**Background**

A university robotics laboratory studies how a robot that balances on a single ball can act on its surroundings without falling. It needs a ball-balancing robot with one arm that opens doors. The laboratory's own workshop builds two a year, and its students repair them.

**Goals**

- Carry 1 kg in the hand at full reach, at least 750 mm from the shoulder.
- Grip a door lever 20 mm thick and 1,050 mm above the floor, and objects up to 75 mm wide.
- Pull or push a door with 20 N at the lever while balancing.
- Travel at 2 m/s in any direction and turn on the spot.
- Lean 15° any way without touching the floor.
- Measure the torque at every arm joint, and survive a knock of the hand against a door frame.
- Work for one hour on a charge.

**Constraints**

- The body, without arm and loose leads, stays within a circle of 450 mm, to turn between benches.
- Mass below 28 kg, so that two people can lift it.
- The battery is 44.4 V nominal, to suit the laboratory's chargers.
- The arm ends in a tool face to ISO 9409-1-31.5-4-M5, as on the laboratory's other arms.
- The robot works under an overhead hoist with a slack tether. It may drop into the tether at a stop, and hangs there when off, with its ball in place.
- It can be stopped by hand on the robot and by radio.
- Indoors, on hard level floors, with no dust or wet.
- Bought parts, material and outside work cost no more than 40,000 euros a robot.

**Design reasoning**

**What the door asks of one ball**

I start with the door, because a robot on one ball can only pull by leaning. A pull of 20 N at 1.05 m is 21 N m about the floor. I allow 20.7 kg above the ball, with its centre of mass about 0.56 m above the ball's centre. The lean is then asin(21 / (20.7 × 9.81 × 0.56)) = 11°. Holding the arm out, about 8 N m, adds 4° to a pull, so the 15° in the brief is a working angle.

The ball is 250 mm. Rollers at its equator could drive it, but could not turn the robot on the spot. Three omniwheels at 45° do both, and three always touch, where a fourth would need springing. The same pull puts 20 × 0.125 = 2.5 N m on the ball. The worst wheel gives 2.5 / (1.5 × cos 45°) × 60 / 125 = 1.1 N m, and the 200 W gearmotors are rated at 2.4 and peak at 5. At 2 m/s a 120 mm wheel turns at up to 2 × cos 45° / 0.06 = 23.6 rad/s, or 225 rpm; the motors reach 300.

Each wheel has six large and six small rollers in one plane, the small ones nesting in the hollow ends of the large, so only gaps of about 2.4 mm break the contact line. Their polyurethane treads are moulded on turned 7075 cores. The ball is two spun 2 mm aluminium halves bonded over a ring, with 4 mm of polyurethane cast over them in one skin and turned true. A seam would knock at every turn.

When the robot hangs, the ball must stay. Three arms come down to its equator, and a shoe on each holds a sprung ball castor 18° below it. At 25 N each they lift 3 × 25 × sin 18° = 23 N, and the ball weighs 22.5 N. That is thin, but a castor yields only 2.5 mm before it meets its adjuster, and the ball needs 6.4 to drop out.

**Where the elbow's motor sits**

The arm has four axes: turn, shoulder, elbow and forearm roll. Stretched level, the forearm with its roll unit, hand and payload weighs 3.7 kg, and the upper arm 1.2 kg. With a motor at the elbow, the shoulder carries everything: about 25 N m, plus 1.3 × 9.81 × 0.42 = 5 for that motor, so 30 N m. I put the elbow's motor on the turret instead, opposite the shoulder's, and run a 1:1 belt up inside the tube. The forearm's own moment, at most 8 N m, then goes down the belt, and the shoulder unit keeps (1.2 × 0.21 + 3.7 × 0.42) × 9.81 = 18 N m.

The belt has 8 mm pitch and is 20 wide, on 20-tooth pulleys. Two screws jack the elbow fork up, and shims under it hold 750 N in each strand. At a 39 N m peak the belt pulls 39 / 0.0255 = 1,530 N, which just empties the slack strand. A knock may then make it jump teeth, and that stays open: either thicker shims raise the preload, once bearings and bonds are shown to bear it, or the elbow's peak comes down. Then it must be tested for jumping teeth.

The upper arm is a 70 mm carbon tube with 2 mm walls; in aluminium it would weigh about 150 g more. The forearm is three 12 mm carbon rods bonded into milled flanges. They are light but weak in twist. At the roll unit's rated 15 N m each rod end bends with 15 / (3 × 0.027) × 0.16 / 2 = 15 N m, about 130 MPa. At the 39 N m peak it is 330 MPa, and the bonds must prove themselves before that peak is used. The roll unit sits beside the elbow, which so bends one way only.

**One joint, four times**

Every joint must measure torque and take a knock. A stiff gear with a current reading hides small forces in its friction, and a load cell doesn't soften a blow. I put a spiral spring between gear and output, with a 17-bit ring on each side of it. At about 210 N m/rad one count is 0.01 N m, and 39 N m winds it 11°.

The cost aim decides that all four units are the same 88 mm design, with one set of jigs and spares. A frameless 0.42 N m motor drives a strain wave gear. At 50:1 and 71.5% it gives 15 N m, too little for the shoulder's 18, so that one unit gets 80:1 and 24 N m. The cost aim also picks the spring's steel: 42CrMo4, milled and then hardened, rather than wire-eroded maraging steel. Each of two 4.4 × 10 strips takes 19.5 N m, or 19,500 / 32.3 = 600 MPa, hence the hardening. The hardness has yet to be set, from a fatigue sum that counts the strips' curvature.

The output axle is steel and runs the unit's whole length. Its end bearings stand 88.5 mm apart, so a tilting moment of 39 N m loads them with 440 N; the turn unit sees twice that when both shoulder drives peak together. The housings are turned 6061; in the rear housing and the front cover, bearing seat and spigot are cut in one chucking.

**A body that leans as one piece**

The body is a column of five round decks. A mould makes no sense for two a year, and a welded frame would need machining after it warps; decks are laser-cut, and turned posts space the upper four 102 mm apart. The battery's corners lie 88 mm from the axis and the posts begin at 96, so a 232 mm deck is enough.

Between the drive plate and the lower deck I consider rubber mounts, to keep the rollers' ripple of 12 × 225 / 60 = 45 Hz out of the inertial unit. They would also let the wheels and that unit lean apart, inside the band in which the robot balances. Six solid aluminium spacers go there. I expect the posts' sway to be the first frame mode, near 15 Hz, and the ripple sweeps through it as the robot speeds up; this must be measured on the tether, and the posts made thicker if it upsets the balance.

The shell is laser-sintered PA12 in thirds, which needs no tools.

**The hand**

The tool face has the standard's 20 mm pilot and four M5. A 35 mm stepper with a 6 × 1 ball screw pulls a bronze crosshead, which swings two parallel-link fingers. At 560 N in the screw each pad presses with 280 × 14.6 / 57 = 72 N. The screw runs back, so an overload opens the fingers.

**Leads, stops and the order of building**

Each arm drive has one cable for power and CAN. The shoulder's rises through the turn unit's hollow axle; the turn unit's own stays inside the body, and the others run outside, where students can change them. The hand button and the radio receiver lie in series with the coils of the stop relays for wheels, arm and gripper. There are no brakes, so a stop drops the robot into its tether, which hooks to three M8 eyes on the top deck.

I build from the drive plate up: spacers, brackets, wheels, then deck by deck. The arm follows, then the ball from below, held by the retainers' shoes. The shell's skirt goes on with the lower deck, but its rim and panels come last, so that they come off first for service.

**Check**

- Payload of 1 kg: met by sum. The shoulder unit gives 18 of 24 N m, the elbow unit 8 of 15. To balance the load the body leans back about 13°, and as the shoulder's range ends at 90°, the straight arm then points 13° up.
- Reach: met, 830 mm to the middle of the pads, and 816 with the fingers wide open.
- Grip: met, 85 mm open; the lever's height is in reach, 1,050 - 868 = 182 mm above the shoulder when the robot stands upright.
- 20 N at the door: the worst wheel gives 1.1 of 2.4 N m, and the shoulder at most 16 of 24. The line of pull must pass close to the robot's axis, as one ball's small footprint hardly resists turning. To be tested on a door.
- 2 m/s: the motors allow 2.7 m/s; ripple to be tested. Turning on the spot has only the friction under the ball's small footprint to push against, and is to be tested too.
- Lean: met. At 15° the retainers stay 32 mm off the floor, at 20° still 22.
- Torque at each joint: met by the two rings. The knock is to be tested, with belt and rod bonds.
- One hour: 44.4 V × 5 Ah = 222 Wh, so the mean draw must stay below 222 W. To be tested.
- Circle of 450 mm: met, 379 mm over the stop button.
- Mass: 2.3 ball + 12.2 base + 5.2 joint units + 3.3 for the rest of the arm = 23 kg. It may grow to 25; to be weighed.
- Battery voltage, tool face and both stops: met.
- Hanging: the eyes are rated at 140 kg each and the ball can't fall out. Whether it stays on its wheels, with less than 1 N to spare, is to be tested, and so is a drop into the tether. If the ball sags, the castors need stiffer springs. The shoulder's drives reach 115 mm from the turn axis and the eyes stand at 104, so the tether needs a wide spreader, and the arm must keep between its three lines.
- Cost: not costed, so the limit of 40,000 euros isn't shown to be kept; parts, material and outside work must be priced before release. The four like joints, the spring's steel and the sintered shell serve it.

design.py (build123d, millimetres) builds the pieces and their assembly, and ends with product, the parts list, where each made piece names the folder of its shop programs. Its other words: bodies: what moves as one, the first standing still; joins: how the copies of a body hold; joints: a tree, each at 0 in the pose drawn; loops: pins that close a linkage; couples: gears, screws, belts and cables; rolls: how it runs on the floor; order: each copy with the way it comes from, and how far; show: about six seconds of the product at work; along: threaded on before the wire is fixed; yearly: how many are made in a year; spec: the ratings, loads, sizes and flows of such a product; drives: what moves each axis; tools: tool points with their payload; balances: it walks, flies, swims or balances; harnesses: wires and cables with their ends, holds and runs, cut to length. Part 1 of 4:

FILE: design.py
"""Ball-balancing robot with a four-axis series-elastic arm and a two-finger gripper."""
import math
from collections import namedtuple
from functools import cache

from build123d import *


# ---------------------------------------------------------------- hole callouts and patterns
# A hole's place is its mouth, with z pointing out of the work.
Holes = namedtuple("Holes", "places d depth kind through sink step pitch")
PITCH = {2: 0.4, 2.5: 0.45, 3: 0.5, 4: 0.7, 5: 0.8, 6: 1, 8: 1.25}
CLEAR = {2: 2.4, 2.5: 2.7, 3: 3.4, 4: 4.5, 5: 5.5, 6: 6.6, 8: 8.4}
SINK = 2.24  # head of an ISO 10642 screw, in diameters
FLIP = Rot(180, 0, 0)
TO_X, TO_Y, FROM_Y = Rot(0, 90, 0), Rot(-90, 0, 0), Rot(90, 0, 0)  # z turned to +x, +y, -y


def drilled(places, d, depth, through=True):
    return Holes(places, d, depth, "drill", through, 0, None, 0)


def cleared(places, m, depth, sunk=False, step=None):
    return Holes(places, CLEAR[m], depth, "drill", True, SINK * m * sunk, step, 0)


def tapped(places, m, depth, through=False, pitch=0):
    return Holes(places, m, depth, "tap", through, 0, None, pitch or PITCH[m])


def reamed(places, d, depth, through=True):
    return Holes(places, d, depth, "ream", through, 0, None, 0)


def recessed(places, d, depth):
    """A pilot's seat; the chamfer at its mouth clears the radius at the pilot's root."""
    return Holes(places, d, depth, "drill", False, d + 0.6, None, 0)


def slotted(places, width, depth):
    """Short slots through the work, each along its place's x."""
    return Holes(places, width, depth, "slot", True, 0, None, 0)


def spaced(count, first=0):
    return [first + 360 * k / count for k in range(count)]


def polar(r, angle):
    return r * math.cos(math.radians(angle)), r * math.sin(math.radians(angle))


def circle_of(r, angles, z=0):
    return [Rot(0, 0, a) * Pos(r, 0, z) for a in angles]


def radial(r, angles, z):
    return [p * TO_X for p in circle_of(r, angles, z)]


def grid(x, y, z=0):
    return [Pos(i * x, j * y, z) for i in (-1, 1) for j in (-1, 1)]


def each(frames, places):
    return [f * p for f in frames for p in places]


def lifted(places, z):
    return [p * Pos(0, 0, z) for p in places]


def flipped(places):
    return [p * FLIP for p in places]


THIRDS, BETWEEN = spaced(3), spaced(3, 60)
SLIP, WIDE_SLIP, GLUE = 0.015, 0.05, 0.1  # a side: clearance of small and large pilots, and a bond line
M7, K5, G6 = 0.005, 0.005, 0.01  # a side: interference of a bearing in its housing and on its shaft, and the play of its sliding ring
DOWEL, DOWEL_L, CLOCK_PIN, CLOCK_PIN_L, DOWEL_PLAY = 4, 10, 3, 8, 0.03  # m6 pins, pressed into one piece and slipping into the other
DOWEL_SLOT, DOWEL_SLIDE = DOWEL + 0.05, 0.8  # of two pins far apart, the second stands in a slot that points at the first

# ---------------------------------------------------------------- skeleton and pose
BALL_R, WHEEL_R, DRIVE_TILT = 125, 60, 45
SHOULDER_Z, UPPER_ARM, ELBOW_OFFSET, TOOL_Z = 743, 420, 86, 236
LEAN, LEAN_TOWARD, YAW = 9, 50, -70
A1, A2, A3 = 105, 20, 101

# ---------------------------------------------------------------- ball
COAT_T, SHELL_T = 4, 2
SHELL_IN = BALL_R - COAT_T - SHELL_T
BALL_RING_W, BALL_RING_IN = 30, 112
MOULD_PIN, MOULD_PINS = 1.5, circle_of(50, spaced(3, 30))  # three pins in each half of the mould centre the shell in its skin

# ---------------------------------------------------------------- omniwheel: z along its axle, toward the motor
ROLLERS = spaced(6)
BIG_AT, BIG_HALF, BIG_CORE_R, BIG_CUP_R, BIG_HUB = 46, 17.5, 10.4, 9.6, 7
SMALL_AT, SMALL_HALF, SMALL_CORE_R, SMALL_HUB = 52.5, 11.2, 4.75, 11.4
ROLLER_PIN, BIG_PIN_L, SMALL_PIN_L, NEEDLE_R, NEEDLE_L, THRUST_T = 3, 22, 28, 3.25, 6, 0.5
THRUST_D, END_ROOM, ROLLER_PIN_SEAT = 9, THRUST_T + 0.1, ROLLER_PIN - 0.02
CARRIER_T, CARRIER_SEAT, CARRIER_SCREW_R, HUB_FLANGE_Z, HUB_END, HUB_NOSE = 7, 20, 25, 7.5, 18, -7
SHAFT_R, KEY, KEY_L, KEY_Z = 6, 4, 16, 6
CAP_R, CAP_Z = 47, -19
NEEDLE_SEAT = NEEDLE_R - 0.015
# Turned pieces are lists of (radius, z) corners; a third figure is the corner's chamfer.
BIG_CORE = [(NEEDLE_SEAT, -BIG_HUB, 0.3), (BIG_CUP_R, -BIG_HUB), (BIG_CUP_R, -BIG_HALF), (BIG_CORE_R, -BIG_HALF)]
BIG_CORE += [(r, -z, *c) for r, z, *c in reversed(BIG_CORE)]
SMALL_CORE = [(NEEDLE_SEAT, -SMALL_HUB, 0.3), (SMALL_CORE_R, -SMALL_HUB), (SMALL_CORE_R, SMALL_HUB), (NEEDLE_SEAT, SMALL_HUB, 0.3)]
# Half a carrier, (radial, across): foot and neck, the arm inside the large roller (in that roller's frame), the small roller's lug.
CARRIER_FOOT = [(CARRIER_SEAT, 0), (CARRIER_SEAT, 6), (28, 6), (37.5, 1.7)]
CARRIER_ARM = [(37.6, BIG_HALF + 0.5), (42.5, BIG_HUB + END_ROOM), (49.5, BIG_HUB + END_ROOM)]
CARRIER_LUG = [(SMALL_AT - 2.8, 14.2), (SMALL_AT + 2.2, 14.2), (SMALL_AT + 2.8, SMALL_HUB + END_ROOM), (45.2, SMALL_HUB + END_ROOM), (44.5, 5), (44.5, 0)]
BIG_PIN_MOUTH, BIG_PIN_HOLE_L = Rot(0, 0, 30) * Pos(BIG_AT, -BIG_HUB - END_ROOM, 0) * TO_Y, 5.8  # a large roller's pin is pressed into one carrier and slips into the next
CARRIER_HOLES = [tapped([Pos(CARRIER_SCREW_R, 0, CARRIER_T / 2)], 4, CARRIER_T, through=True),
                 reamed([f * Pos(SMALL_AT, 14.2, 0) * TO_Y for f in (Pos(), FLIP)], ROLLER_PIN_SEAT, 2.2),
                 reamed([FLIP * BIG_PIN_MOUTH], ROLLER_PIN_SEAT, BIG_PIN_HOLE_L), reamed([BIG_PIN_MOUTH], ROLLER_PIN + DOWEL_PLAY, BIG_PIN_HOLE_L)]
WHEEL_HUB = [(SHAFT_R, HUB_NOSE, 0.5), (10 - SLIP, HUB_NOSE, 0.5), (10 - SLIP, -CARRIER_T / 2), (CARRIER_SEAT - SLIP, -CARRIER_T / 2, 0.5), (CARRIER_SEAT - SLIP, CARRIER_T / 2),
             (31, CARRIER_T / 2, 0.3), (31, HUB_FLANGE_Z, 0.5), (11, HUB_FLANGE_Z), (11, HUB_END, 0.5), (SHAFT_R, HUB_END, 0.5)]
HUB_HOLES = cleared(circle_of(CARRIER_SCREW_R, spaced(6, 30), HUB_FLANGE_Z), 4, 4)
WHEEL_CAP = [(2.25, CAP_Z), (12, CAP_Z), (CAP_R, CAP_Z + 2.5), (CAP_R, -15), (12, -15), (12, HUB_NOSE + 2), (10, HUB_NOSE + 2, 0.3), (10, HUB_NOSE), (2.25, HUB_NOSE)]

# ---------------------------------------------------------------- wheel drive, in the wheel's frame: x points away from the ball
GEAR_FACE, GEARHEAD_R, GEARHEAD_L, MOTOR_R, MOTOR_END = 24, 21, 56, 15, 156
GEAR_PILOT_R, GEAR_BOLT_R = 14, 17.5  # 42 mm gearhead face: pilot 28, four M4 on 35
DRUM_R, DRUM_WALL, DRUM_FLANGE_R, DRUM_BOLT_R, BRACKET_Z, BRACKET_T, BRACKET_R = 41, 2.5, 49.5, 45.3, 68, 6, 64
RIB_Y, RIB_T, RIB_X = 46, 10, 37
DRUM = [(GEAR_PILOT_R, GEAR_FACE - 5, 0.3), (DRUM_R, GEAR_FACE - 5, 2), (DRUM_R, BRACKET_Z - 5), (DRUM_FLANGE_R, BRACKET_Z - 5, 0.5), (DRUM_FLANGE_R, BRACKET_Z, 0.3), (39.92, BRACKET_Z),
        (39.92, BRACKET_Z + 2, 0.4), (DRUM_R - DRUM_WALL, BRACKET_Z + 2), (DRUM_R - DRUM_WALL, GEAR_FACE), (GEAR_PILOT_R, GEAR_FACE, 0.5)]
DRUM_HOLES = [cleared(flipped(circle_of(GEAR_BOLT_R, spaced(4, 45), GEAR_FACE - 5)), 4, 5, sunk=True), cleared(flipped(circle_of(DRUM_BOLT_R, spaced(4, 45), BRACKET_Z - 5)), 4, 5)]

# ---------------------------------------------------------------- body: z along its axis, from the ball's centre
PLATE_Z, PLATE_T, DECK_T, DECK_R, TOP_DECK_R = 232, 6, 3, 116, 135
PLATE_HOLE_R, DECK_HOLE_R, TOP_HOLE_R = 56, 62, 56
SPACER_H, SPACER_BOLT_L, POST_L, POST_D, POST_R, POST_STUD = 20, 45, 102, 16, 104, 14
LOWER_Z = PLATE_Z + PLATE_T + SPACER_H + PLATE_T  # top faces of the decks
MIDDLE_Z = LOWER_Z + POST_L + DECK_T
UPPER_Z = MIDDLE_Z + POST_L + DECK_T
TOP_Z = UPPER_Z + POST_L + PLATE_T
DRIVE = Rot(0, DRIVE_TILT, 0) * Pos(0, 0, BALL_R + WHEEL_R) * Rot(0, -90, 0)
SECTORS, GAPS = circle_of(0, THIRDS), circle_of(0, BETWEEN)
BRACKET_TOP = DRIVE.inverse() * Pos(0, 0, PLATE_Z)
RIB_TOP = BRACKET_TOP.position.X + BRACKET_TOP.position.Z  # x + z along the ribs' foot
RIB = [(-RIB_X, BRACKET_Z + BRACKET_T), (RIB_X, BRACKET_Z + BRACKET_T), (RIB_X, RIB_TOP - RIB_X), (11, RIB_TOP - 11), (8, RIB_TOP - 11), (-RIB_X, RIB_TOP - 19 - RIB_X)]
BRACKET_BOLTS = [Pos(x, y) for x in (55, 75) for y in (-RIB_Y, RIB_Y)]
BRACKET_DOWELS = [Pos(65, y) for y in (-RIB_Y, RIB_Y)]
BRACKET_SLOT = BRACKET_DOWELS[1] * Rot(0, 0, 90)
BRACKET_HOLES = [tapped(flipped(circle_of(DRUM_BOLT_R, spaced(4, 45), BRACKET_Z)), 4, BRACKET_T, through=True),
                 drilled(flipped(circle_of(56.5, [a + b for a in (0, 180) for b in range(-36, 37, 18)], BRACKET_Z)), 7, BRACKET_T),
                 tapped(each([BRACKET_TOP], BRACKET_BOLTS), 5, 10), reamed(each([BRACKET_TOP], BRACKET_DOWELS), DOWEL, 7, through=False)]
MOUNTS = circle_of(102, [a + b for a in THIRDS for b in (-40, 40)])
# Solid spacers join the drive plate to the lower deck, so that the wheels and the inertial unit lean as one.
# A fully threaded bolt draws each onto the plate from below, and its end is the stud for the deck's lock nut; both get 6 N m
SPACER_PILOT, SPACER_PILOT_L, SPACER_LEAD_IN = 9.9, 1.5, 0.5  # alike at both ends
PLATE_RECESS, DECK_RECESS, RECESS_DEPTH = 10, 10.4, 2  # the plate places each pilot; the deck has the play to take all six at once
DECK_SPACER = [(0, -SPACER_PILOT_L), (SPACER_PILOT / 2, -SPACER_PILOT_L, SPACER_LEAD_IN), (SPACER_PILOT / 2, 0), (POST_D / 2, 0, 0.3)]
DECK_SPACER += [(r, SPACER_H - z, *c) for r, z, *c in reversed(DECK_SPACER)]
SPACER_HOLE = tapped([Pos(0, 0, SPACER_H + SPACER_PILOT_L)], 6, SPACER_H + 2 * SPACER_PILOT_L, through=True)
POSTS = circle_of(POST_R, BETWEEN)
POST = [(0, -POST_STUD), (4, -POST_STUD, 0.9), (4, -2.5), (3.1, -2.5), (3.1, 0), (POST_D / 2, 0, 0.3), (POST_D / 2, POST_L, 0.3), (0, POST_L)]
POST_FLATS, POST_FLAT_Z, POST_FLAT_L = 13, 70, 14
POST_HOLE = tapped([Pos(0, 0, POST_L)], 8, 16)
TETHER_EYE, TETHER_SHANK = (20, 36), 20  # inside and outside to DIN 580; they hold the top deck on its posts, and take the tether and the hoist

# retainer, in a frame with x toward it; latitudes from the ball's equator
RETAINER_IN, RETAINER_T, RETAINER_W, RETAINER_END = 138, 9, 30, 1
STEM_IN, STEM_OUT, STEM_W, STEM_Z, FOOT_IN, FOOT_OUT, FOOT_H = 92, 105, 14, 118, 79, 114, 12
RETAINER_BOLTS = [Pos(85, 0), Pos(109, 0)]
SHOE_BOLTS = [Rot(0, -5, 0) * Pos(RETAINER_IN, y, 0) * TO_X for y in (-9, 9)]
RETAINER_HOLES = [drilled([Rot(0, -a, 0) * Pos(RETAINER_IN + RETAINER_T, 0, 0) * TO_X for a in (10, 20, 30, 40)], 12, RETAINER_T + 0.5),
                  cleared(lifted(SHOE_BOLTS, RETAINER_T), 4, RETAINER_T + 0.5, sunk=True), tapped(lifted(RETAINER_BOLTS, PLATE_Z), 5, 9.5)]
SHOE_IN, SHOE_TOP, SUPPORT_DROP, SUPPORT_R, SHOE_NOSE, SHOE_LIP, SHOE_FACE = 130, 7.5, 18, 6, 126, 127, 141  # the lip keeps the castor in
SUPPORT = Rot(0, 90 + SUPPORT_DROP, 0)
CASTOR_CUP, CASTOR_UP, CASTOR_OUT, CASTOR_RIM, CASTOR_T, CASTOR_LIP = 18, 9.5, 6.5, 22, 2, 2.5  # 12 mm ball castor, heights from its rim's seat
CUP_SEAT, CUP_TOP = BALL_R + CASTOR_OUT, BALL_R + CASTOR_OUT + CASTOR_UP
# The castor gives 2.5 on its spring until its rim meets the adjuster; the ball would need 6.4 to drop out.
# Inward its rim stays clear of the lip while arm, plate and polyurethane yield; the adjuster is set with the robot standing on its ball.
ADJUSTER_R, ADJUSTER_PITCH, ADJUSTER_MOUTH, ADJUSTER_NECK, SPRING_SEAT, ADJUSTER_END = 12.5, 1.5, CUP_SEAT + 2.5, 147, 152, 156
PRELOAD_D, PRELOAD_WIRE, PRELOAD_FREE = 14, 1.2, 18.5
ADJUSTER = [(9.05, ADJUSTER_MOUTH, 0.4), (ADJUSTER_R, ADJUSTER_MOUTH, 1), (ADJUSTER_R, ADJUSTER_NECK, 1), (9, ADJUSTER_NECK), (9, ADJUSTER_END, 0.7), (2.5, ADJUSTER_END), (2.5, SPRING_SEAT),
            (7.25, SPRING_SEAT), (7.25, CUP_TOP + 3), (9.05, CUP_TOP + 3)]
SHOE_MOUTH = [SUPPORT * Pos(0, 0, SHOE_FACE)]
SHOE_HOLES = [tapped(SHOE_BOLTS, 4, RETAINER_IN - SHOE_IN + 0.1, through=True), drilled(SHOE_MOUTH, CASTOR_CUP, SHOE_FACE - SHOE_NOSE),
              tapped(SHOE_MOUTH, 2 * ADJUSTER_R, SHOE_FACE - SHOE_LIP - 2 * ADJUSTER_PITCH, pitch=ADJUSTER_PITCH)]

# equipment
DRIVER, DRIVER_R, DRIVER_FEET = (44, 62, 30), 89, [Pos(0, y) for y in (-36, 36)]
BATTERY, STRAP_T, STRAP_W, STRAP_FOOT, STRAP_TAB = (92, 150, 48), 1.5, 40, 20, (60, 22)
PAD_T, PAD_FITTED, PAD_RIM = 6, 4, 14  # the strap squeezes the foam by a third, about 170 N
STRAP_FEET = grid(12, BATTERY[1] / 2 + 13)
IMU, IMU_X, IMU_FEET = (40, 44, 23), -70, [Pos(0, y) for y in (-26, 26)]
COMPUTER, COMPUTER_H, VESA = (112, 117, 36), 39, grid(37.5, 37.5)  # VESA 75
BOARD_T, BASE_BOARD, LAMP_BOARD, STANDOFF_H = 1.6, (136, 120), (16, 70), 8
BASE_FEET = grid(63, 55) + [Pos(0, y) for y in (-55, 55)]
FUSE_PEG, FUSE_PEG_D = (-7.6, 40.3), 2.4  # of the main fuse's holder
BASE_SOCKETS = {  # J1 onward: kind, place of pin 1 and turn
    "battery": ("XT60", (-31, 40.3), 0), "charge": ("XT30", (-43, 52), 180),
    **{name: ("FIT4" if "wheel" in name else "MINIFIT4", (56, 40 - 15 * k), 0) for k, name in enumerate(("wheel 2", "elbow", "shoulder", "wheel 1", "turn", "wheel 3"))},
    "computer power": ("FIT2", (-60, 14), 90), "gripper": ("XH4", (-62, -5), -90), "computer link": ("GH3", (-62, -26), 90), "inertial unit": ("GH4", (-62, -40), 90),
    "stop button": ("XH2", (9, 53), 0), "stop receiver": ("PH4", (-46, -54), 0), "lamp 1": ("PH2", (46, 54), 0), "lamp 2": ("PH2", (-61, 34), 90), "lamp 3": ("PH2", (14, -55), 0)}
LAMPS, LAMP_FEET = circle_of(100, spaced(3, 30)), [Pos(0, y) for y in (-30, 30)]
STANDOFFS = BASE_FEET + each(LAMPS, LAMP_FEET)
CLIP_OUT, FEEDS, SWITCH_ANGLE = 5.5, spaced(3, -8), 162
SWITCH_AT = Rot(0, 0, SWITCH_ANGLE) * Pos(106, 0)
CLIPS = [(a, UPPER_Z) for a in (*FEEDS, 76, 84, 100, SWITCH_ANGLE, 196, 208, 220)] + [(a, MIDDLE_Z) for a in FEEDS]
PEDESTAL_R, PEDESTAL_H, PEDESTAL_FOOT_R, PEDESTAL_WALL = 75, 60, 87, 2.5
PEDESTAL_DOWEL_ANGLE = 170
PEDESTAL_BOLTS, PEDESTAL_DOWELS = [circle_of(81, angles) for angles in (spaced(6, 30), (0, PEDESTAL_DOWEL_ANGLE))]
PEDESTAL_SLOT = PEDESTAL_DOWELS[1] * Rot(0, 0, 90 - PEDESTAL_DOWEL_ANGLE / 2)
RECEIVER, RECEIVER_AT, RECEIVER_FEET = (26, 56, 34), Rot(0, 0, -92) * Pos(102, 0), [Pos(0, y) for y in (-33, 33)]
ROUTER, ROUTER_AT, ROUTER_FEET = (28, 56, 42), Rot(0, 0, 88) * Pos(103, 0), [Pos(0, y) for y in (-33, 33)]
GLANDS, GLAND_BORE, THIN_CABLE = circle_of(108, (-44, 20, 44)), 5.8, 3.9
PORTS = circle_of(104, (-122, 118))
RIM_BOLTS = [-40, 40]
RIM_BOLT_R = 129

# shell: (radius, z) along the outside
SHELL_WALL, SEAM, RING_Z, BAND_Z, LIP_R = 3, 0.15, 284, 530, 152
SKIRT = [(122, 195), (130, 230), (139, 262), (147, 276), (156, RING_Z)]
ARCH_R = 74
PANEL_RING = [(157, RING_Z), (160.5, 297), (155, 318)]
PANEL_WAIST = [(155, 318), (165, BAND_Z - 0.4)]
RIM = [(166.5, BAND_Z), (169, 558), (175, TOP_Z + 1)]
RIM_IN, RIM_T, TAB_R, TAB_Z = 123, 4, 161, 512
WINDOWS = [  # corners as (degrees from the seam, z)
    [(10, 521), (28, 521), (30, 480)], [(11, 501), (29, 464), (17, 346), (11.5, 346)],
    [(37, 412), (40, 362), (31, 323), (24, 323)], [(44, 356), (46, 323), (36, 323)],
    [(34, 521), (42, 521), (35, 462)], [(41, 466), (49, 521), (50, 470), (43, 385)],
    [(53, 452), (58, 326), (50, 326), (48, 385)], [(54, 522), (64, 522), (69, 332), (63, 332)],
    [(69, 516), (87, 420), (75, 379)], [(88, 409), (94, 326), (78, 364)], [(74, 356), (86, 323), (74, 323)],
    [(78, 523), (98, 523), (103, 515), (93, 448)], [(106, 507), (109.5, 476), (108, 393), (96, 421)], [(97.5, 402), (108, 379), (107, 323)]]
PANEL_BOLTS = radial(LIP_R, (5, 115), 297) + radial(TAB_R, (5, 115), 519)  # on the faces that carry the inserts
SKIRT_BOLTS = circle_of(109, (27, 93))
STOP_R, STOP_ANGLE, STOP_Z, STRUT_W = 162.5, 93, 445, 6
STOP_AT = radial(STOP_R, [STOP_ANGLE], STOP_Z)[0]
INSERT_L = 5

# ---------------------------------------------------------------- joint unit: z from its rear face to its output
UNIT_R, UNIT_IN, UNIT_L, UNIT_FACE, NOSE_R = 44, 41, 98, 91, 29
MOUNT_T, UNIT_BOLT_R, OUT_BOLT_R, OUT_PILOT_R, EIGHTHS = 6, 37, 15.75, 10, spaced(8, 22.5)
CASE_PIN, OUT_PIN, PIN_PROUD = Pos(0, -UNIT_BOLT_R), Pos(OUT_BOLT_R, 0), 2.5  # case and output each fit one way only
TURN_CASE, ROLL_CASE = Rot(0, 0, 45), Rot(0, 0, 225)
CAN_R, FIN_Z, FIN_T, FINS, REAR_Z, FRONT_Z = 27.5, 11, 1.6, spaced(24, 7.5), 14, 89
STATOR_R, STATOR_Z, STACK, ROTOR_IN, REAR_END = 25, 7.5, 14, 13, 26.5
BOARD_Z, BOARD_BOSS_R = REAR_END + 1, 2.7  # the board stands on three bosses, its copper 1 clear of the housing
CARRIER_Z, SPLINE_Z, SPLINE_W, SPLINE_R, FLEX_Z = 38, 40, 6.8, 35, 54
BULKHEAD_Z, SPRING_Z, SPRING_W, SPIGOT_Z, COVER_Z = 61, 68, 10, 79, 86
AXLE_R, AXLE_BORE_R, CODE_SEAT_R, CODE_R, CODE_T = 7.5, 5.5, 19, 23, 3
SOCKET_R, SOCKET_ANGLES, SIXTHS = 33, (210, 270), spaced(6)
SOCKET_BODY, SOCKET_DEPTH, PLUG_WINDOW = (5.6, 15.6, 11), 6, (8.2, 17.8, 2.6)  # XT30 (2+2)
SEAL_ROOT, REAR_SEAL_Z, FRONT_SEAL_Z = 39.8, 23.5, 81.3  # both seals lie inboard of the housing's screws
SPLINE_END, SPRING_END = SPLINE_Z + SPLINE_W, SPRING_Z + SPRING_W
# bore, outside, width, and where the bearing begins
BEARINGS = {"Tail": (15, 24, 5, 1.5), "Rotor": (15, 21, 4, STATOR_Z), "Input": (25, 32, 4, 35), "Gear": (35, 44, 5, 56), "Spring": (15, 21, 4, 60), "Output": (40, 52, 7, 89)}


def groove(r, root, z, width):
    return [(r, z - width / 2), (root, z - width / 2), (root, z + width / 2), (r, z + width / 2)]


def case_pin_hole(mount):
    return reamed([mount * CASE_PIN], CLOCK_PIN + DOWEL_PLAY, MOUNT_T)


def out_pin_hole(face=Pos()):
    return reamed([face * OUT_PIN * FLIP], CLOCK_PIN + DOWEL_PLAY, PIN_PROUD + 0.3, through=False)


REAR_HOUSING = [(11, 0, 0.5), (CAN_R, 0), (UNIT_R, 8), (UNIT_R, REAR_Z, 0.3), (UNIT_IN - WIDE_SLIP, REAR_Z), *groove(UNIT_IN - WIDE_SLIP, SEAL_ROOT, REAR_SEAL_Z, 2), (UNIT_IN - WIDE_SLIP, REAR_END, 0.5),
                (STATOR_R + 0.025, REAR_END, 0.5), (STATOR_R + 0.025, STATOR_Z), (24.4, STATOR_Z), (24.4, 6.5), (12 - M7, 6.5, 0.3), (12 - M7, 1.5), (11, 1.5)]
WINDING_ROOM, REAR_POCKET, REAR_RIB = (15, 24.4, 2.5), (CAN_R, 38.2), 8
BOARD_BOLTS = circle_of(30, BETWEEN, BOARD_Z)
REAR_BOLTS, FRONT_BOLTS = radial(UNIT_R, THIRDS, 18.5), radial(UNIT_R, SIXTHS, 85)
SOCKETS = flipped(circle_of(SOCKET_R, SOCKET_ANGLES, FIN_Z))
REAR_HOLES = [tapped(BOARD_BOLTS, 2.5, 6), tapped(lifted(REAR_BOLTS, UNIT_IN - UNIT_R), 3, 6.5)]
MIDDLE_HOUSING = [(UNIT_IN, REAR_Z, 0.7), (UNIT_R, REAR_Z, 0.3), (UNIT_R, FRONT_Z, 0.3), (UNIT_IN, FRONT_Z, 0.7), (UNIT_IN, BULKHEAD_Z), (22 - M7, BULKHEAD_Z, 0.3), (22 - M7, 56), (20.5, 56), (20.5, 55),
                  (26.7, 55), (26.7, SPLINE_END), (SPLINE_R + SLIP, SPLINE_END), (SPLINE_R + SLIP, CARRIER_Z, 0.4), (UNIT_IN, CARRIER_Z)]
GEAR_BOLTS = flipped(circle_of(31, SIXTHS, CARRIER_Z))
READER_BOLTS, GEAR_READER, OUT_READER = circle_of(30.5, (-10, 10)), Rot(0, 0, 210) * Pos(0, 0, BULKHEAD_Z), Rot(0, 0, 30) * Pos(0, 0, COVER_Z) * FLIP
DUCT_R, DUCT_ANGLES, READER_HALF = 38.3, (262, 90), 16
MIDDLE_HOLES = [tapped(lifted(GEAR_BOLTS, CARRIER_Z - SPLINE_END), 3, 8.5), tapped(each([GEAR_READER], READER_BOLTS), 2, 4.5),
                drilled(circle_of(DUCT_R, DUCT_ANGLES, BULKHEAD_Z), 4.5, BULKHEAD_Z - CARRIER_Z), cleared(REAR_BOLTS + FRONT_BOLTS, 3, 3.2, sunk=True)]
SPIGOT_IN = 32.5  # the holes of the cover screws end blind in the spigot
FRONT_COVER = [(SPIGOT_IN, SPIGOT_Z, 0.3), (UNIT_IN - WIDE_SLIP, SPIGOT_Z, 0.5), *groove(UNIT_IN - WIDE_SLIP, SEAL_ROOT, FRONT_SEAL_Z, 2), (UNIT_IN - WIDE_SLIP, FRONT_Z), (UNIT_R, FRONT_Z, 0.3), (UNIT_R, UNIT_FACE, 0.3),
               (NOSE_R - WIDE_SLIP, UNIT_FACE), (NOSE_R - WIDE_SLIP, UNIT_L - 1, 0.5), (24, UNIT_L - 1), (24, 96), (26 - M7, 96), (26 - M7, COVER_Z, 0.4), (SPIGOT_IN, COVER_Z)]
READER_BAY = (29, 9)  # middle radius and width of the reader's bay in the spigot, between two screws
COVER_NOTCH = (34.4, 4.6)  # centre's radius and own radius of the reader cable's way
COVER_HOLES = [tapped(circle_of(UNIT_BOLT_R, EIGHTHS, UNIT_FACE), 4, 7.5), tapped(each([OUT_READER], READER_BOLTS), 2, 3),
               tapped(lifted(FRONT_BOLTS, UNIT_IN - UNIT_R), 3, 5.8), reamed(lifted([CASE_PIN], UNIT_FACE), CLOCK_PIN, 6, through=False)]
INPUT_SHAFT = [(10.5 - M7, STATOR_Z, 0.3), (ROTOR_IN - SLIP, STATOR_Z, 0.4), (ROTOR_IN - SLIP, STATOR_Z + STACK), (14.5, STATOR_Z + STACK), (14.5, 24), (13.5, 25), (13.5, 35), (12.5 + K5, 35), (12.5 + K5, 40.5, 0.3),
               (9.98, 40.5), (9.98, SPLINE_END, 0.4), (8, SPLINE_END), (8, 13), (9.25, 12.5), (9.25, 11.5), (10.5 - M7, 11.5)]
INPUT_SEAL_Z, TAIL_SEAL_Z, OUT_SEAL_Z = 37, 4.3, 93
GUARD_Z = BOARD_Z + BOARD_T + 0.5  # the carrier's hub reaches down to the board and keeps the encoder leads off the shaft
BEARING_CARRIER = [(16.3, GUARD_Z, 0.3), (18, GUARD_Z, 0.3), (18, CARRIER_Z), (SPLINE_R, CARRIER_Z), (SPLINE_R, SPLINE_Z, 0.3), (26.5, SPLINE_Z), (26.2, SPLINE_Z - 0.3), (14.7, SPLINE_Z - 0.3), (14.7, 39), (16 + G6, 39),
                   *reversed(groove(16 + G6, 16.8, INPUT_SEAL_Z, 1.3)), (16 + G6, 35), (16.3, 34.5)]
BEARING_CARRIER_HOLES = cleared(GEAR_BOLTS, 3, 2)
FLEX_BOLTS = flipped(circle_of(13.2, EIGHTHS, FLEX_Z))
SLOT_START, SLOT_PITCH, SLOT_W, SLOT_TURN, LUG_R, LUG_OUT, LUG_ANGLES = 13, 14, 2.6, 540, 33.3, 36.5, (184, 228)
# A pin at each end of a lug takes the strip's end moment, 1120 N at the peak against 3160 in single shear; two screws between them hold it down.
LUG_PINS, LUG_BOLTS = [circle_of(LUG_R, [a + b for a in angles for b in (0, 180)]) for angles in (LUG_ANGLES, (LUG_ANGLES[0] + 14, LUG_ANGLES[1] - 14))]
SPRING_BOLTS, SPRING_PINS = [flipped(circle_of(12.2, [a + b for a in angles for b in (0, 180)], SPRING_Z)) for angles in ((95, 159), (127,))]
SPRING_BORE, SPRING_PIN_L, LUG_PIN_L = 17.1, 16, 12
SPRING_HOLES = [cleared(flipped(lifted(SPRING_BOLTS, -SPRING_W)), 3, SPRING_W), drilled(flipped(lifted(SPRING_PINS, -SPRING_W)) + lifted(LUG_PINS, SPRING_END), 3, SPRING_W),
                tapped(lifted(LUG_BOLTS, SPRING_END), 3, SPRING_W, through=True)]
ARM_Z, ARM_W, ARM_HUB_R = BULKHEAD_Z + 3.5, 34, 22
INTERMEDIATE_SHAFT = [(8.2, FLEX_Z - 2), (10 - SLIP, FLEX_Z - 2, 0.3), (10 - SLIP, FLEX_Z), (17.5 - G6, FLEX_Z, 0.4), (17.5 - G6, BULKHEAD_Z), (CODE_SEAT_R - SLIP, BULKHEAD_Z, 0.3), (CODE_SEAT_R - SLIP, ARM_Z), (37.2, ARM_Z),
                      (37.2, SPRING_Z), (29.5, SPRING_Z), (29, SPRING_Z - 0.5), (15.8, SPRING_Z - 0.5), (15.8, 64), (10.5 - M7, 64, 0.3), (10.5 - M7, 60), (9.25, 60), (9.25, 59), (8.2, 58.5)]
INTERMEDIATE_HOLES = [tapped(FLEX_BOLTS, 3, 10, through=True), cleared(flipped(lifted(LUG_BOLTS, ARM_Z)), 3, 3.5, sunk=True), drilled(flipped(lifted(LUG_PINS, ARM_Z)), 3, 3.5)]
# The steel axle leads a link's tilting moment into the output and tail bearings, 440 N at 39 N m; it bows by no more than the spring bearing's play.
AXLE_WAIST = [(AXLE_R - G6, 12.5), (AXLE_R - 0.1, 13.5), (AXLE_R - 0.1, 58), (AXLE_R - G6, 59)]
OUT_PILOT_L = 11
OUTPUT_AXLE = [(AXLE_BORE_R, 1.5, 0.6), (AXLE_R - G6, 1.5, 0.4), *groove(AXLE_R - G6, AXLE_R - 0.8, TAIL_SEAL_Z, 1.3), *AXLE_WAIST, (AXLE_R - G6, 64),
               (8.5 - SLIP, 64, 0.3), (8.5 - SLIP, SPRING_END), (15, SPRING_END), (15.6, SPRING_END + 0.6),
               (CODE_SEAT_R - SLIP, SPRING_END + 0.6, 0.3), (CODE_SEAT_R - SLIP, COVER_Z), (21.9, COVER_Z), (21.9, 89), (20 - G6, 89), *groove(20 - G6, 19.2, OUT_SEAL_Z, 1.3), (20 - G6, UNIT_L, 0.5),
               (OUT_PILOT_R, UNIT_L, 0.5), (OUT_PILOT_R, UNIT_L - OUT_PILOT_L), (AXLE_BORE_R, UNIT_L - OUT_PILOT_L, 0.6)]
AXLE_HOLES = [tapped(circle_of(OUT_BOLT_R, EIGHTHS, UNIT_L), 4, 9.5), tapped(lifted(SPRING_BOLTS, -SPRING_W), 3, 7), drilled(lifted(SPRING_PINS, -SPRING_W), 3, 7.5, through=False),
              reamed(lifted([OUT_PIN], UNIT_L), CLOCK_PIN, 6, through=False)]
JOINT_BOARD_R, JOINT_BOARD_IN, PHASE_ANGLES = 40.3, 17.5, (84, 115, 146)
ENCODER_SOCKETS = [(polar(35, 42), 45), (polar(35, 318), 315)]  # place and turn
PHASE_PINS, HALL_PINS = circle_of(20.7, PHASE_ANGLES), circle_of(20.7, range(224, 265, 8))  # the last is the winding's thermistor
SOCKET_PINS = [(Pos(0, 0), 1.6), (Pos(1, 5.2), 0.7), (Pos(0, -5), 1.6), (Pos(-1, 5.2), 0.7)]  # place and diameter
PLUG_H, PLUG_L = 19, 22
PLUGGED, CAPPED = ((0, 0), (1, 1), (1, 0), (2, 0), (3, 0)), ((0, 1), (2, 1), (3, 1))  # unit and socket

# ---------------------------------------------------------------- shoulder: y along its axis, z up the link
PEDESTAL = [(PEDESTAL_R - PEDESTAL_WALL, 0, 0.5), (PEDESTAL_FOOT_R, 0, 0.5), (PEDESTAL_FOOT_R, 5, 0.5), (PEDESTAL_R, 5), (PEDESTAL_R, PEDESTAL_H, 2), (NOSE_R, PEDESTAL_H, 0.3),
            (NOSE_R, PEDESTAL_H - MOUNT_T, 0.6), (PEDESTAL_R - PEDESTAL_WALL, PEDESTAL_H - MOUNT_T)]
PEDESTAL_HOLES = [cleared(circle_of(UNIT_BOLT_R, EIGHTHS, PEDESTAL_H), 4, MOUNT_T, sunk=True), cleared(lifted(PEDESTAL_BOLTS, 5), 5, 5),
                  case_pin_hole(Pos(0, 0, PEDESTAL_H) * TURN_CASE), reamed(flipped(PEDESTAL_DOWELS[:1]), DOWEL + DOWEL_PLAY, 5), slotted(flipped([PEDESTAL_SLOT]), DOWEL_SLOT, 5)]
TURRET_Z = TOP_Z + PEDESTAL_H + 1
TURRET_R, TURRET_T, TURRET_H, TURRET_IN, CHEEK_W = 56, 6, 38, 31, 50
HUB_HALF, CHEEK_Y, HUB_R, HUB_POCKET_R, HUB_WEB = 17, 18, 38, 30, 5
CHEEK_DROP = SHOULDER_Z - TURRET_Z - TURRET_T
CHEEK_BOLTS, CHEEK_DOWELS = [[(x, z) for x in (-40.5, 40.5) for z in rows] for rows in ((8, 24), (16,))]  # z above the turret's disc
CHEEK_ARCH, CHEEK_EYE = (44, 20), 29
TURRET_BOLTS, TURRET_DOWELS = [[Rot(0, 0, a) * Pos(x, CHEEK_Y, TURRET_T + z) * TO_Y for a in (0, 180) for x, z in places] for places in (CHEEK_BOLTS, CHEEK_DOWELS)]
TURRET_HOLES = [cleared(circle_of(OUT_BOLT_R, EIGHTHS, TURRET_T), 4, TURRET_T), drilled([Pos(0, 0, TURRET_T)], 14, TURRET_T + 3),
                tapped(TURRET_BOLTS, 5, 12), reamed(TURRET_DOWELS, DOWEL, 7, through=False), out_pin_hole()]
CHEEK_HOLES = [cleared(circle_of(UNIT_BOLT_R, EIGHTHS, MOUNT_T), 4, MOUNT_T, sunk=True), cleared([Pos(x, z - CHEEK_DROP, MOUNT_T) for x, z in CHEEK_BOLTS], 5, MOUNT_T),
               drilled([Pos(0, CHEEK_EYE - CHEEK_DROP, MOUNT_T)], 8, MOUNT_T), reamed([Pos(x, z - CHEEK_DROP, MOUNT_T) for x, z in CHEEK_DOWELS], DOWEL + DOWEL_PLAY, MOUNT_T), case_pin_hole(Pos(0, 0, MOUNT_T))]
TUBE_R, TUBE_IN, TUBE_Z, TUBE_L, SPIGOT_L, BELT_WAY = 35, 33, 55, 309, 40, (58, 24, 5.1)
HUB_NECK = TUBE_Z - 7
TUBE_CLIPS, EYE_R, EYES = (212, 280), TUBE_R + 4.5, ((150, 5.2), (-26, 4), (26, 4))  # eyes: angle and bore
HUB_PIN, HUB_PIN_L, HUB_PILOT = 12, 32, OUT_PILOT_L - 1  # the pin's seat is 15 long and 0.01 tight
TUBE_PINS = [Pos(0, 0, z) * TO_Y for z in (TUBE_Z + 20, TUBE_Z + TUBE_L - 20)]  # they keep shoulder and elbow parallel while the bonds cure
SHOULDER_HUB_HOLES = [cleared(each([Pos(0, HUB_HALF - HUB_WEB, 0) * FROM_Y], circle_of(OUT_BOLT_R, EIGHTHS)), 4, HUB_WEB, sunk=True),
                      reamed([Pos(0, HUB_HALF + HUB_PILOT, 0) * TO_Y], HUB_PIN - 0.01, HUB_WEB + HUB_PILOT), out_pin_hole(Pos(0, HUB_HALF, 0) * FROM_Y), reamed(lifted(TUBE_PINS[:1], TUBE_IN - GLUE), CLOCK_PIN, 2.5)]
TEETH, BELT_PITCH, BELT_W, BELT_BACK, PULLEY_W = 20, 8, 20, 2.2, 22  # HTD 8M
GAP_DEPTH, GAP_R, GAP_FLARE, TIP_R = 3.4, 2.7, 11, 0.9  # groove after ISO 13050 H8M: round root, flanks that open outward, rounded tips
PULLEY_R = TEETH * BELT_PITCH / math.tau - 0.69
BLANK_R, TOOTH_GAPS = PULLEY_R + 0.3, circle_of(PULLEY_R - GAP_DEPTH + GAP_R, spaced(TEETH))
PULLEY_END = HUB_HALF + PULLEY_W / 2
DRIVE_PULLEY = [(4, -4), (OUT_PILOT_R - SLIP, -4, 0.5), (OUT_PILOT_R - SLIP, 0), (20, 0), (20, 3), (28, 4.5), (28, PULLEY_END - PULLEY_W), (BLANK_R, PULLEY_END - PULLEY_W), (BLANK_R, PULLEY_END),
                (8.98, PULLEY_END, 0.5), (8.98, 12), (7, 12), (7, 9), (4, 9)]
DRIVE_PULLEY_HOLES = [cleared(circle_of(OUT_BOLT_R, EIGHTHS, PULLEY_END), 4, PULLEY_END, step=(8, 20)), out_pin_hole()]

# ---------------------------------------------------------------- elbow and forearm: z from the elbow's axis
SLEEVE_R, SLEEVE_L, SLEEVE_Z, SHIM_T, FORK_BASE_R, FORK_Z = 38, 67, -48, 2, 36, -40
FORK_R, FORK_IN, FORK_OUT, EAR_R, EAR_T, ELBOW_AXLE_R = 30, 17, 25, 29, 5, 10
FORK_BOLTS, FLANGE_SEAT = grid(10, 29.5), (17.7, 22.5)
JACKS, LIP_H, LIP_HALF = circle_of(30, (90, 270), FORK_Z), 4, 16  # two screws jack the fork up to tension the belt
SLEEVE = [(TUBE_R + GLUE, SLEEVE_Z - SLEEVE_L, 0.7), (SLEEVE_R, SLEEVE_Z - SLEEVE_L, 0.7), (SLEEVE_R, SLEEVE_Z + LIP_H, 0.5), (FORK_BASE_R + 0.05, SLEEVE_Z + LIP_H, 0.3), (FORK_BASE_R + 0.05, SLEEVE_Z),
          (11.5, SLEEVE_Z), (11.5, SLEEVE_Z - 8), (TUBE_R + GLUE, SLEEVE_Z - 8)]
SLEEVE_HOLES = [tapped(lifted(FORK_BOLTS, SLEEVE_Z), 4, 8, through=True), reamed(each([Pos(0, 0, -UPPER_ARM)], lifted(TUBE_PINS[1:], SLEEVE_R)), CLOCK_PIN, 3)]
FORK_HOLES = [cleared(flipped(lifted(FORK_BOLTS, FORK_Z - 6)), 4, 6), tapped(flipped(lifted(JACKS, -6)), 5, 6, through=True)]
EAR_BOLTS, ELBOW_BORE_R = circle_of(17.5, spaced(4, 45)), ELBOW_AXLE_R + 0.025  # the axle slips through ears and pulley
ELBOW_PULLEY = [(ELBOW_BORE_R, -PULLEY_W / 2, 0.5), (BLANK_R, -PULLEY_W / 2), (BLANK_R, PULLEY_W / 2), (ELBOW_BORE_R, PULLEY_W / 2, 0.5)]
ELBOW_PULLEY_HOLES = tapped(lifted(EAR_BOLTS, PULLEY_W / 2), 4, PULLEY_W, through=True)
ELBOW_AXLE = [(6, -26.5, 0.5), (11.8, -26.5, 0.5), (11.8, -24), (ELBOW_AXLE_R + K5, -24), *groove(ELBOW_AXLE_R + K5, 9.5, 24.65, 1.3), (ELBOW_AXLE_R + K5, 27.5, 0.6), (6, 27.5, 0.5)]  # groove to DIN 471
CUP_R, CUP_IN, CUP_BACK, CUP_FACE = 48, 44.5, -10, 36
LINK_HOLES = [cleared(each([Pos(-ELBOW_OFFSET, 0, CUP_FACE + MOUNT_T)], circle_of(UNIT_BOLT_R, EIGHTHS)), 4, MOUNT_T, sunk=True),
              cleared(each([TO_Y, FROM_Y], lifted(EAR_BOLTS, PULLEY_W / 2 + EAR_T)), 4, EAR_T, sunk=True), case_pin_hole(Pos(-ELBOW_OFFSET, 0, CUP_FACE + MOUNT_T) * ROLL_CASE)]
ROLL_Z = CUP_FACE + UNIT_L - UNIT_FACE
ROD_R, ROD_IN, RODS, FLANGE_T, FLANGE_WEB, FLANGE_R, LOBE_R, ROD_DEPTH = 6, 4.5, circle_of(27, spaced(3, 60)), 16, 6, 24, 8.5, 14
ROD_L = TOOL_Z - ROLL_Z - 2 * (FLANGE_T - ROD_DEPTH)
ROD_FLANGE_HOLES = [cleared(circle_of(OUT_BOLT_R, EIGHTHS, FLANGE_T), 4, FLANGE_T, step=(7.5, FLANGE_T - FLANGE_WEB)), drilled(lifted(RODS, FLANGE_T), 2 * (ROD_R + GLUE), ROD_DEPTH, through=False),
                    drilled([Pos(0, 0, FLANGE_T)], 14, FLANGE_T + 3), out_pin_hole()]
TOOL_BOLTS, TOOL_DOWEL = circle_of(OUT_BOLT_R, spaced(4, 45)), circle_of(OUT_BOLT_R, [90])  # ISO 9409-1-31.5-4-M5
WRIST_HOLES = [tapped(TOOL_BOLTS, 5, 10), reamed(TOOL_DOWEL, 5, 6, through=False), drilled(flipped(lifted(RODS, -FLANGE_T)), 2 * (ROD_R + GLUE), ROD_DEPTH, through=False)]

# ---------------------------------------------------------------- gripper: z from the tool face, fingers open along x
COUPLING_R, PALM_Z, PALM_SEAT_R = 37, 8, 28
COUPLING = [(6, -3), (OUT_PILOT_R - SLIP, -3, 0.5), (OUT_PILOT_R - SLIP, 0), (COUPLING_R, 0, 1), (COUPLING_R, PALM_Z, 0.5), (PALM_SEAT_R, PALM_Z), (PALM_SEAT_R, 18, 0.7), (21, 18, 0.3), (21, 5), (6, 5)]
PALM_BOLTS = radial(PALM_SEAT_R, spaced(4, 45), 13)
COUPLING_HOLES = [cleared(lifted(TOOL_BOLTS, 5), 5, 5), drilled(lifted(TOOL_DOWEL, 5), 5.1, 5), tapped(PALM_BOLTS, 4, 7.2, through=True)]
PALM = [(PALM_Z, 74, 74, 36.5), (26, 74, 70, 30), (52, 76, 58, 18), (78, 78, 48, 12), (99, 44, 42, 10)]  # z, width, depth, corner radius
STEPPER, STEPPER_Z, STEPPER_L, MOTOR_PLATE, STEPPER_BOLTS = 35, 52, 33, (44, 42, 3), grid(13, 13)  # NEMA 14
MOTOR_PLATE_ROOM = 0.3  # over the plate in the palm's groove: sheet and groove each hold 0.15
OUTER_PIVOT, INNER_PIVOT, KNUCKLE, LEVER_PIN, FINGER_REACH = (31, 79), (13, 92), (56, 100), (16.4, 65.4), (-4, 57)
OUTER_TIP, INNER_TIP = [(x + FINGER_REACH[0], z + FINGER_REACH[1]) for x, z in (OUTER_PIVOT, INNER_PIVOT)]

FINGER_W, TONGUE_W, FINGER_PLAY, FINGER_PIN, PIVOT_L, PIN_TIGHT, PIN_PRESS, PIN_FREE = 22, 10, 0.3, 4, 35, -0.05, -0.01, 0.1  # tight in nylon, pressed in metal, running
PAD, PAD_Z, PAD_X, GRIP_TRAVEL, LEAD = (36, 22, 1.5), 174, 0.3, 14.6, 1
PALM_TIES, LIGHT_AT, LEAD_Z = [Pos(x, 0, 47) * FROM_Y for x in (-29, 29)], Pos(-9, -STEPPER / 2, 38) * FROM_Y, 26
LIGHT_PIPE = [(0, 0.2), (4.5, 0.2), (4.5, 1.5), (3.5, 1.5), (3.5, 15.5, 0.8), (0, 15.5)]
GROMMET = [(2.5, -6), (4, -6, 0.5), (4, 0), (5.5, 0), (3.5, 12), (2.5, 12)]
SOCKET_X, SOCKET_NECK, SOCKET_TAIL, MOTOR_LEAD_Z, GRIPPER_PLUG_L = 37.2, 5.5, 8.5, 37, 30
GRIPPER_PLUG = [(0, 7), (4, 7), (4, 3), (5, 3, 0.5), (5, 11, 0.5), (4.4, 11), (4.4, 21), (2.8, GRIPPER_PLUG_L), (0, GRIPPER_PLUG_L)]
CROSSHEAD, GUIDE, SLOT_END = (40, TONGUE_W, 12), (11, 31, 22), 10.3
SCREW_L, NUT_R, NUT_L, NUT_FLANGE, NUT_BOLTS = 56, 6, 15, (16, 24, 3.5), circle_of(9, (90, 270))  # ball screw 6 x 1


# ================================================================ shared features
def corners(profile):
    """A profile's points, with its chamfers drawn out."""
    points = []
    for k, (r, z, *edge) in enumerate(profile):
        for nr, nz, *_ in (profile[k - 1], profile[(k + 1) % len(profile)]) if edge else ():
            t = edge[0] / math.hypot(nr - r, nz - z)
            points.append((r + (nr - r) * t, z + (nz - z) * t))
        if not edge:
            points.append((r, z))
    return points


def turn(profile, mode=Mode.ADD):
    revolve(Face(Wire.make_polygon([(r, 0, z) for r, z in corners(profile)])), Axis.Z, mode=mode)


def band(inner, outer, z0, z1, edge=0):
    return [(r, z, edge) if edge and r else (r, z) for r, z in ((inner, z0), (outer, z0), (outer, z1), (inner, z1))]


def drill(*callouts):
    for h in callouts:
        r, end = h.d / 2, -h.depth - 0.05 * h.through
        if h.kind == "slot":
            with BuildSketch(*[Plane(p) for p in h.places]) as slots:
                SlotCenterToCenter(DOWEL_SLIDE, h.d)
            extrude(slots.sketch, end, mode=Mode.SUBTRACT)
            continue
        mouth = [(h.sink / 2, 0.05), (h.sink / 2, 0), (r, r - h.sink / 2)] if h.sink else [(r, 0.05)]
        if h.step:
            mouth = [(h.step[0] / 2, 0.05), (h.step[0] / 2, -h.step[1]), (r, -h.step[1])]
        floor = [(r, end), (0, end)]
        if h.kind == "tap" and not h.through:
            floor = [(r, end), (r - h.pitch / 2, end), (r - h.pitch / 2, end - 2 * h.pitch), (0, end - 2 * h.pitch)]
        cutter = Solid.revolve(Face(Wire.make_polygon([(x, 0, z) for x, z in [(0, 0.05), *mouth, *floor]])), 360, Axis.Z)
        with Locations(*h.places):
            add(cutter, mode=Mode.SUBTRACT)


def turned(profile, *callouts):
    with BuildPart() as piece:
        turn(profile)
        drill(*callouts)
    return piece.part


def plate(radius, bore, thickness, callouts):
    """A round deck with its top face on z = 0."""
    with BuildPart() as piece:
        with BuildSketch():
            Circle(radius)
            if bore:
                Circle(bore, mode=Mode.SUBTRACT)
        extrude(amount=-thickness)
        drill(*callouts)
    return piece.part


def bar(a, b, width):
    SlotCenterPoint(((a[0] + b[0]) / 2, (a[1] + b[1]) / 2), b, width)


STANDING = (Align.CENTER, Align.CENTER, Align.MIN)
HANGING = (Align.CENTER, Align.CENTER, Align.MAX)
UPWARD = (Align.CENTER, Align.MIN)


# ================================================================ ball
def make_ball_half():
    with BuildPart() as half:
        with BuildSketch(Plane.XZ):
            Circle(SHELL_IN + SHELL_T)
            Circle(SHELL_IN, mode=Mode.SUBTRACT)
            Rectangle(BALL_R, BALL_R, align=Align.MIN, mode=Mode.INTERSECT)
        revolve(axis=Axis.Z)
    return half.part


def make_ball_coating():  # one skin without a seam, cast over the bonded shell
    with BuildPart() as coating:
        with BuildSketch(Plane.XZ):
            Circle(BALL_R)
            Circle(BALL_R - COAT_T, mode=Mode.SUBTRACT)
            Rectangle(2 * BALL_R, 3 * BALL_R, align=(Align.MIN, Align.CENTER), mode=Mode.INTERSECT)
        revolve(axis=Axis.Z)
        with Locations(*MOULD_PINS):
            Cylinder(MOULD_PIN / 2, 2 * BALL_R, mode=Mode.SUBTRACT)
    return coating.part


def make_ball_ring():
    with BuildPart() as ring:
        with BuildSketch(Plane.XZ):
            Circle(SHELL_IN - GLUE)
            with Locations((BALL_RING_IN, 0)):
                Rectangle(BALL_R, BALL_RING_W, align=(Align.MIN, Align.CENTER), mode=Mode.INTERSECT)
        revolve(axis=Axis.Z)
    return ring.part


# ================================================================ omniwheels and drives
def tread(axle, half, core):
    """The barrel's outline is an arc of the wheel's rim."""
    end = math.sqrt(WHEEL_R**2 - half**2) - axle
    with BuildPart() as barrel:
        with BuildSketch(Plane.XZ):
            with BuildLine():
                Polyline((end, half), (core, half), (core, -half), (end, -half))
                ThreePointArc((end, -half), (WHEEL_R - axle, 0), (end, half))
            make_face()
        revolve(axis=Axis.Z)
    return barrel.part


def make_large_tread():
    return tread(BIG_AT, BIG_HALF, BIG_CORE_R)


def make_small_tread():
    return tread(SMALL_AT, SMALL_HALF, SMALL_CORE_R)


def make_large_core():
    return turned(BIG_CORE)


def make_small_core():
    return turned(SMALL_CORE)


def make_roller_carrier():
    arm = [tuple(Vector(t, -s).rotate(Axis.Z, 30))[:2] for t, s in CARRIER_ARM]
    neck = (arm[0][0] - (arm[0][1] - CARRIER_FOOT[-1][1]) / math.tan(math.radians(30)), CARRIER_FOOT[-1][1])
    half = [*CARRIER_FOOT, neck, *arm, *CARRIER_LUG][1:-1]
    roots = [arm[0], CARRIER_LUG[0], CARRIER_LUG[3]]
    with BuildPart() as carrier:
        with BuildSketch() as outline:
            Polygon(*[(x, -y) for x, y in half], *reversed(half), align=None)
            fillet([v for v in outline.vertices() if any(math.dist((v.X, abs(v.Y)), p) < 0.01 for p in roots)], 1.5)
        extrude(amount=CARRIER_T / 2, both=True)
        drill(*CARRIER_HOLES)
    return carrier.part


def make_wheel_hub():
    with BuildPart() as hub:
        turn(WHEEL_HUB)
        Box(SHAFT_R + 1.8, KEY, 4 * HUB_END, align=(Align.MIN, Align.CENTER, Align.CENTER), mode=Mode.SUBTRACT)  # keyway to DIN 6885
        drill(HUB_HOLES)
    return hub.part


def make_wheel_cap():
    return turned(WHEEL_CAP)


def make_drive_drum():
    return turned(DRUM, *DRUM_HOLES)


def make_drive_bracket():
    back = BRACKET_Z + BRACKET_T
    with BuildPart() as bracket:
        turn([(40, BRACKET_Z, 0.5), (BRACKET_R, BRACKET_Z), (BRACKET_R, back), (40, back)])
        with BuildSketch(Plane.XZ.offset(RIB_Y), Plane.XZ.offset(-RIB_Y)):
            Polygon(*RIB, align=None)
        extrude(amount=RIB_T / 2, both=True)
        drill(*BRACKET_HOLES)
    return bracket.part


# ================================================================ retainer
def make_retainer_arm():
    outer = RETAINER_IN + RETAINER_T
    inside, outside = (STEM_IN, math.sqrt(RETAINER_IN**2 - STEM_IN**2)), (STEM_OUT, math.sqrt(outer**2 - STEM_OUT**2))
    with BuildPart() as arm:
        with BuildSketch(Plane.XZ) as side:
            with BuildLine():
                RadiusArc(inside, polar(RETAINER_IN, RETAINER_END), RETAINER_IN)
                Line(polar(RETAINER_IN, RETAINER_END), polar(outer, RETAINER_END))
                RadiusArc(polar(outer, RETAINER_END), outside, -outer)
                Polyline(outside, (STEM_OUT, PLATE_Z - 3 * FOOT_H), (FOOT_OUT, PLATE_Z - FOOT_H), (FOOT_OUT, PLATE_Z), (FOOT_IN, PLATE_Z), (FOOT_IN, PLATE_Z - FOOT_H), (STEM_IN, PLATE_Z - 3 * FOOT_H), inside)
            make_face()
            fillet([v for v in side.vertices() if v.X == STEM_OUT or v.Y == PLATE_Z - 3 * FOOT_H], 8)
        extrude(amount=RETAINER_W / 2, both=True)
        with Locations(*[(STEM_IN, side * (STEM_W + RETAINER_W) / 2, STEM_Z) for side in (-1, 1)]):
            Box(80, RETAINER_W, PLATE_Z, align=STANDING, mode=Mode.SUBTRACT)
        drill(*RETAINER_HOLES)
    return arm.part


def make_retainer_shoe():
    boss = [tuple(Vector(r, side * RETAINER_W / 2).rotate(Axis.Z, -SUPPORT_DROP))[:2] for r, side in ((SHOE_FACE, 1), (SHOE_FACE, -1), (SHOE_NOSE, -1), (SHOE_NOSE, 1))]
    with BuildPart() as shoe:
        with BuildSketch(Plane.XZ):
            with BuildLine():
                RadiusArc(polar(RETAINER_IN, SHOE_TOP), (RETAINER_IN, 0), RETAINER_IN)
                Polyline((RETAINER_IN, 0), *boss, (SHOE_IN, 0))
                RadiusArc((SHOE_IN, 0), polar(SHOE_IN, SHOE_TOP), -SHOE_IN)
                Line(polar(SHOE_IN, SHOE_TOP), polar(RETAINER_IN, SHOE_TOP))
            make_face()
        extrude(amount=RETAINER_W / 2, both=True)
        drill(*SHOE_HOLES)
    return shoe.part


def make_adjuster():
    with BuildPart() as adjuster:
        turn(ADJUSTER)
        with BuildSketch(Plane.XY.offset(SPRING_SEAT)):
            RegularPolygon(2.55, 6, major_radius=False)  # for a 5 mm key
        extrude(amount=ADJUSTER_END - SPRING_SEAT, mode=Mode.SUBTRACT)
    return adjuster.part


def make_preload_spring():
    return turned(band(PRELOAD_D / 2 - PRELOAD_WIRE, PRELOAD_D / 2, 0, SPRING_SEAT - CUP_TOP))


# ================================================================ frame
DRIVERS = circle_of(DRIVER_R, THIRDS)
DRIVE_PLATE_HOLES = [cleared(each(SECTORS, BRACKET_BOLTS) + each(GAPS, RETAINER_BOLTS), 5, PLATE_T), cleared(MOUNTS, 6, PLATE_T), recessed(MOUNTS, PLATE_RECESS, RECESS_DEPTH),
                     reamed(each(SECTORS, BRACKET_DOWELS[:1]), DOWEL + DOWEL_PLAY, PLATE_T), slotted(each(SECTORS, [BRACKET_SLOT]), DOWEL_SLOT, PLATE_T)]
LOWER_DECK_HOLES = [recessed(flipped(lifted(MOUNTS, -PLATE_T)), DECK_RECESS, RECESS_DEPTH), cleared(MOUNTS, 6, PLATE_T), cleared(POSTS, 8, PLATE_T),
                    tapped(each(DRIVERS, DRIVER_FEET) + each(SECTORS, SKIRT_BOLTS), 3, PLATE_T, through=True)]
MIDDLE_DECK_HOLES = [cleared(POSTS, 8, DECK_T), tapped(STRAP_FEET + each([Pos(IMU_X, 0)], IMU_FEET), 3, DECK_T, through=True)]
UPPER_DECK_HOLES = [cleared(POSTS, 8, DECK_T), cleared(VESA, 4, DECK_T), tapped(STANDOFFS, 3, DECK_T, through=True)]
RIM_FEET = circle_of(RIM_BOLT_R, [a + b for a in THIRDS for b in RIM_BOLTS])
BOX_FEET = each([RECEIVER_AT], RECEIVER_FEET) + each([ROUTER_AT], ROUTER_FEET)
TOP_DECK_HOLES = [cleared(POSTS, 8, PLATE_T), tapped(PEDESTAL_BOLTS, 5, PLATE_T, through=True), tapped(RIM_FEET + BOX_FEET, 3, PLATE_T, through=True),
                  reamed(PEDESTAL_DOWELS, DOWEL, PLATE_T), tapped(GLANDS, 12, PLATE_T, through=True, pitch=1.5), drilled(PORTS, 20, PLATE_T), drilled([SWITCH_AT], 16.2, PLATE_T)]


def make_drive_plate():
    return plate(DECK_R, PLATE_HOLE_R, PLATE_T, DRIVE_PLATE_HOLES)


def make_lower_deck():
    return plate(DECK_R, DECK_HOLE_R, PLATE_T, LOWER_DECK_HOLES)


def make_middle_deck():
    return plate(DECK_R, 0, DECK_T, MIDDLE_DECK_HOLES)


def make_upper_deck():
    return plate(DECK_R, 35, DECK_T, UPPER_DECK_HOLES)


def make_top_deck():
    return plate(TOP_DECK_R, TOP_HOLE_R, PLATE_T, TOP_DECK_HOLES)
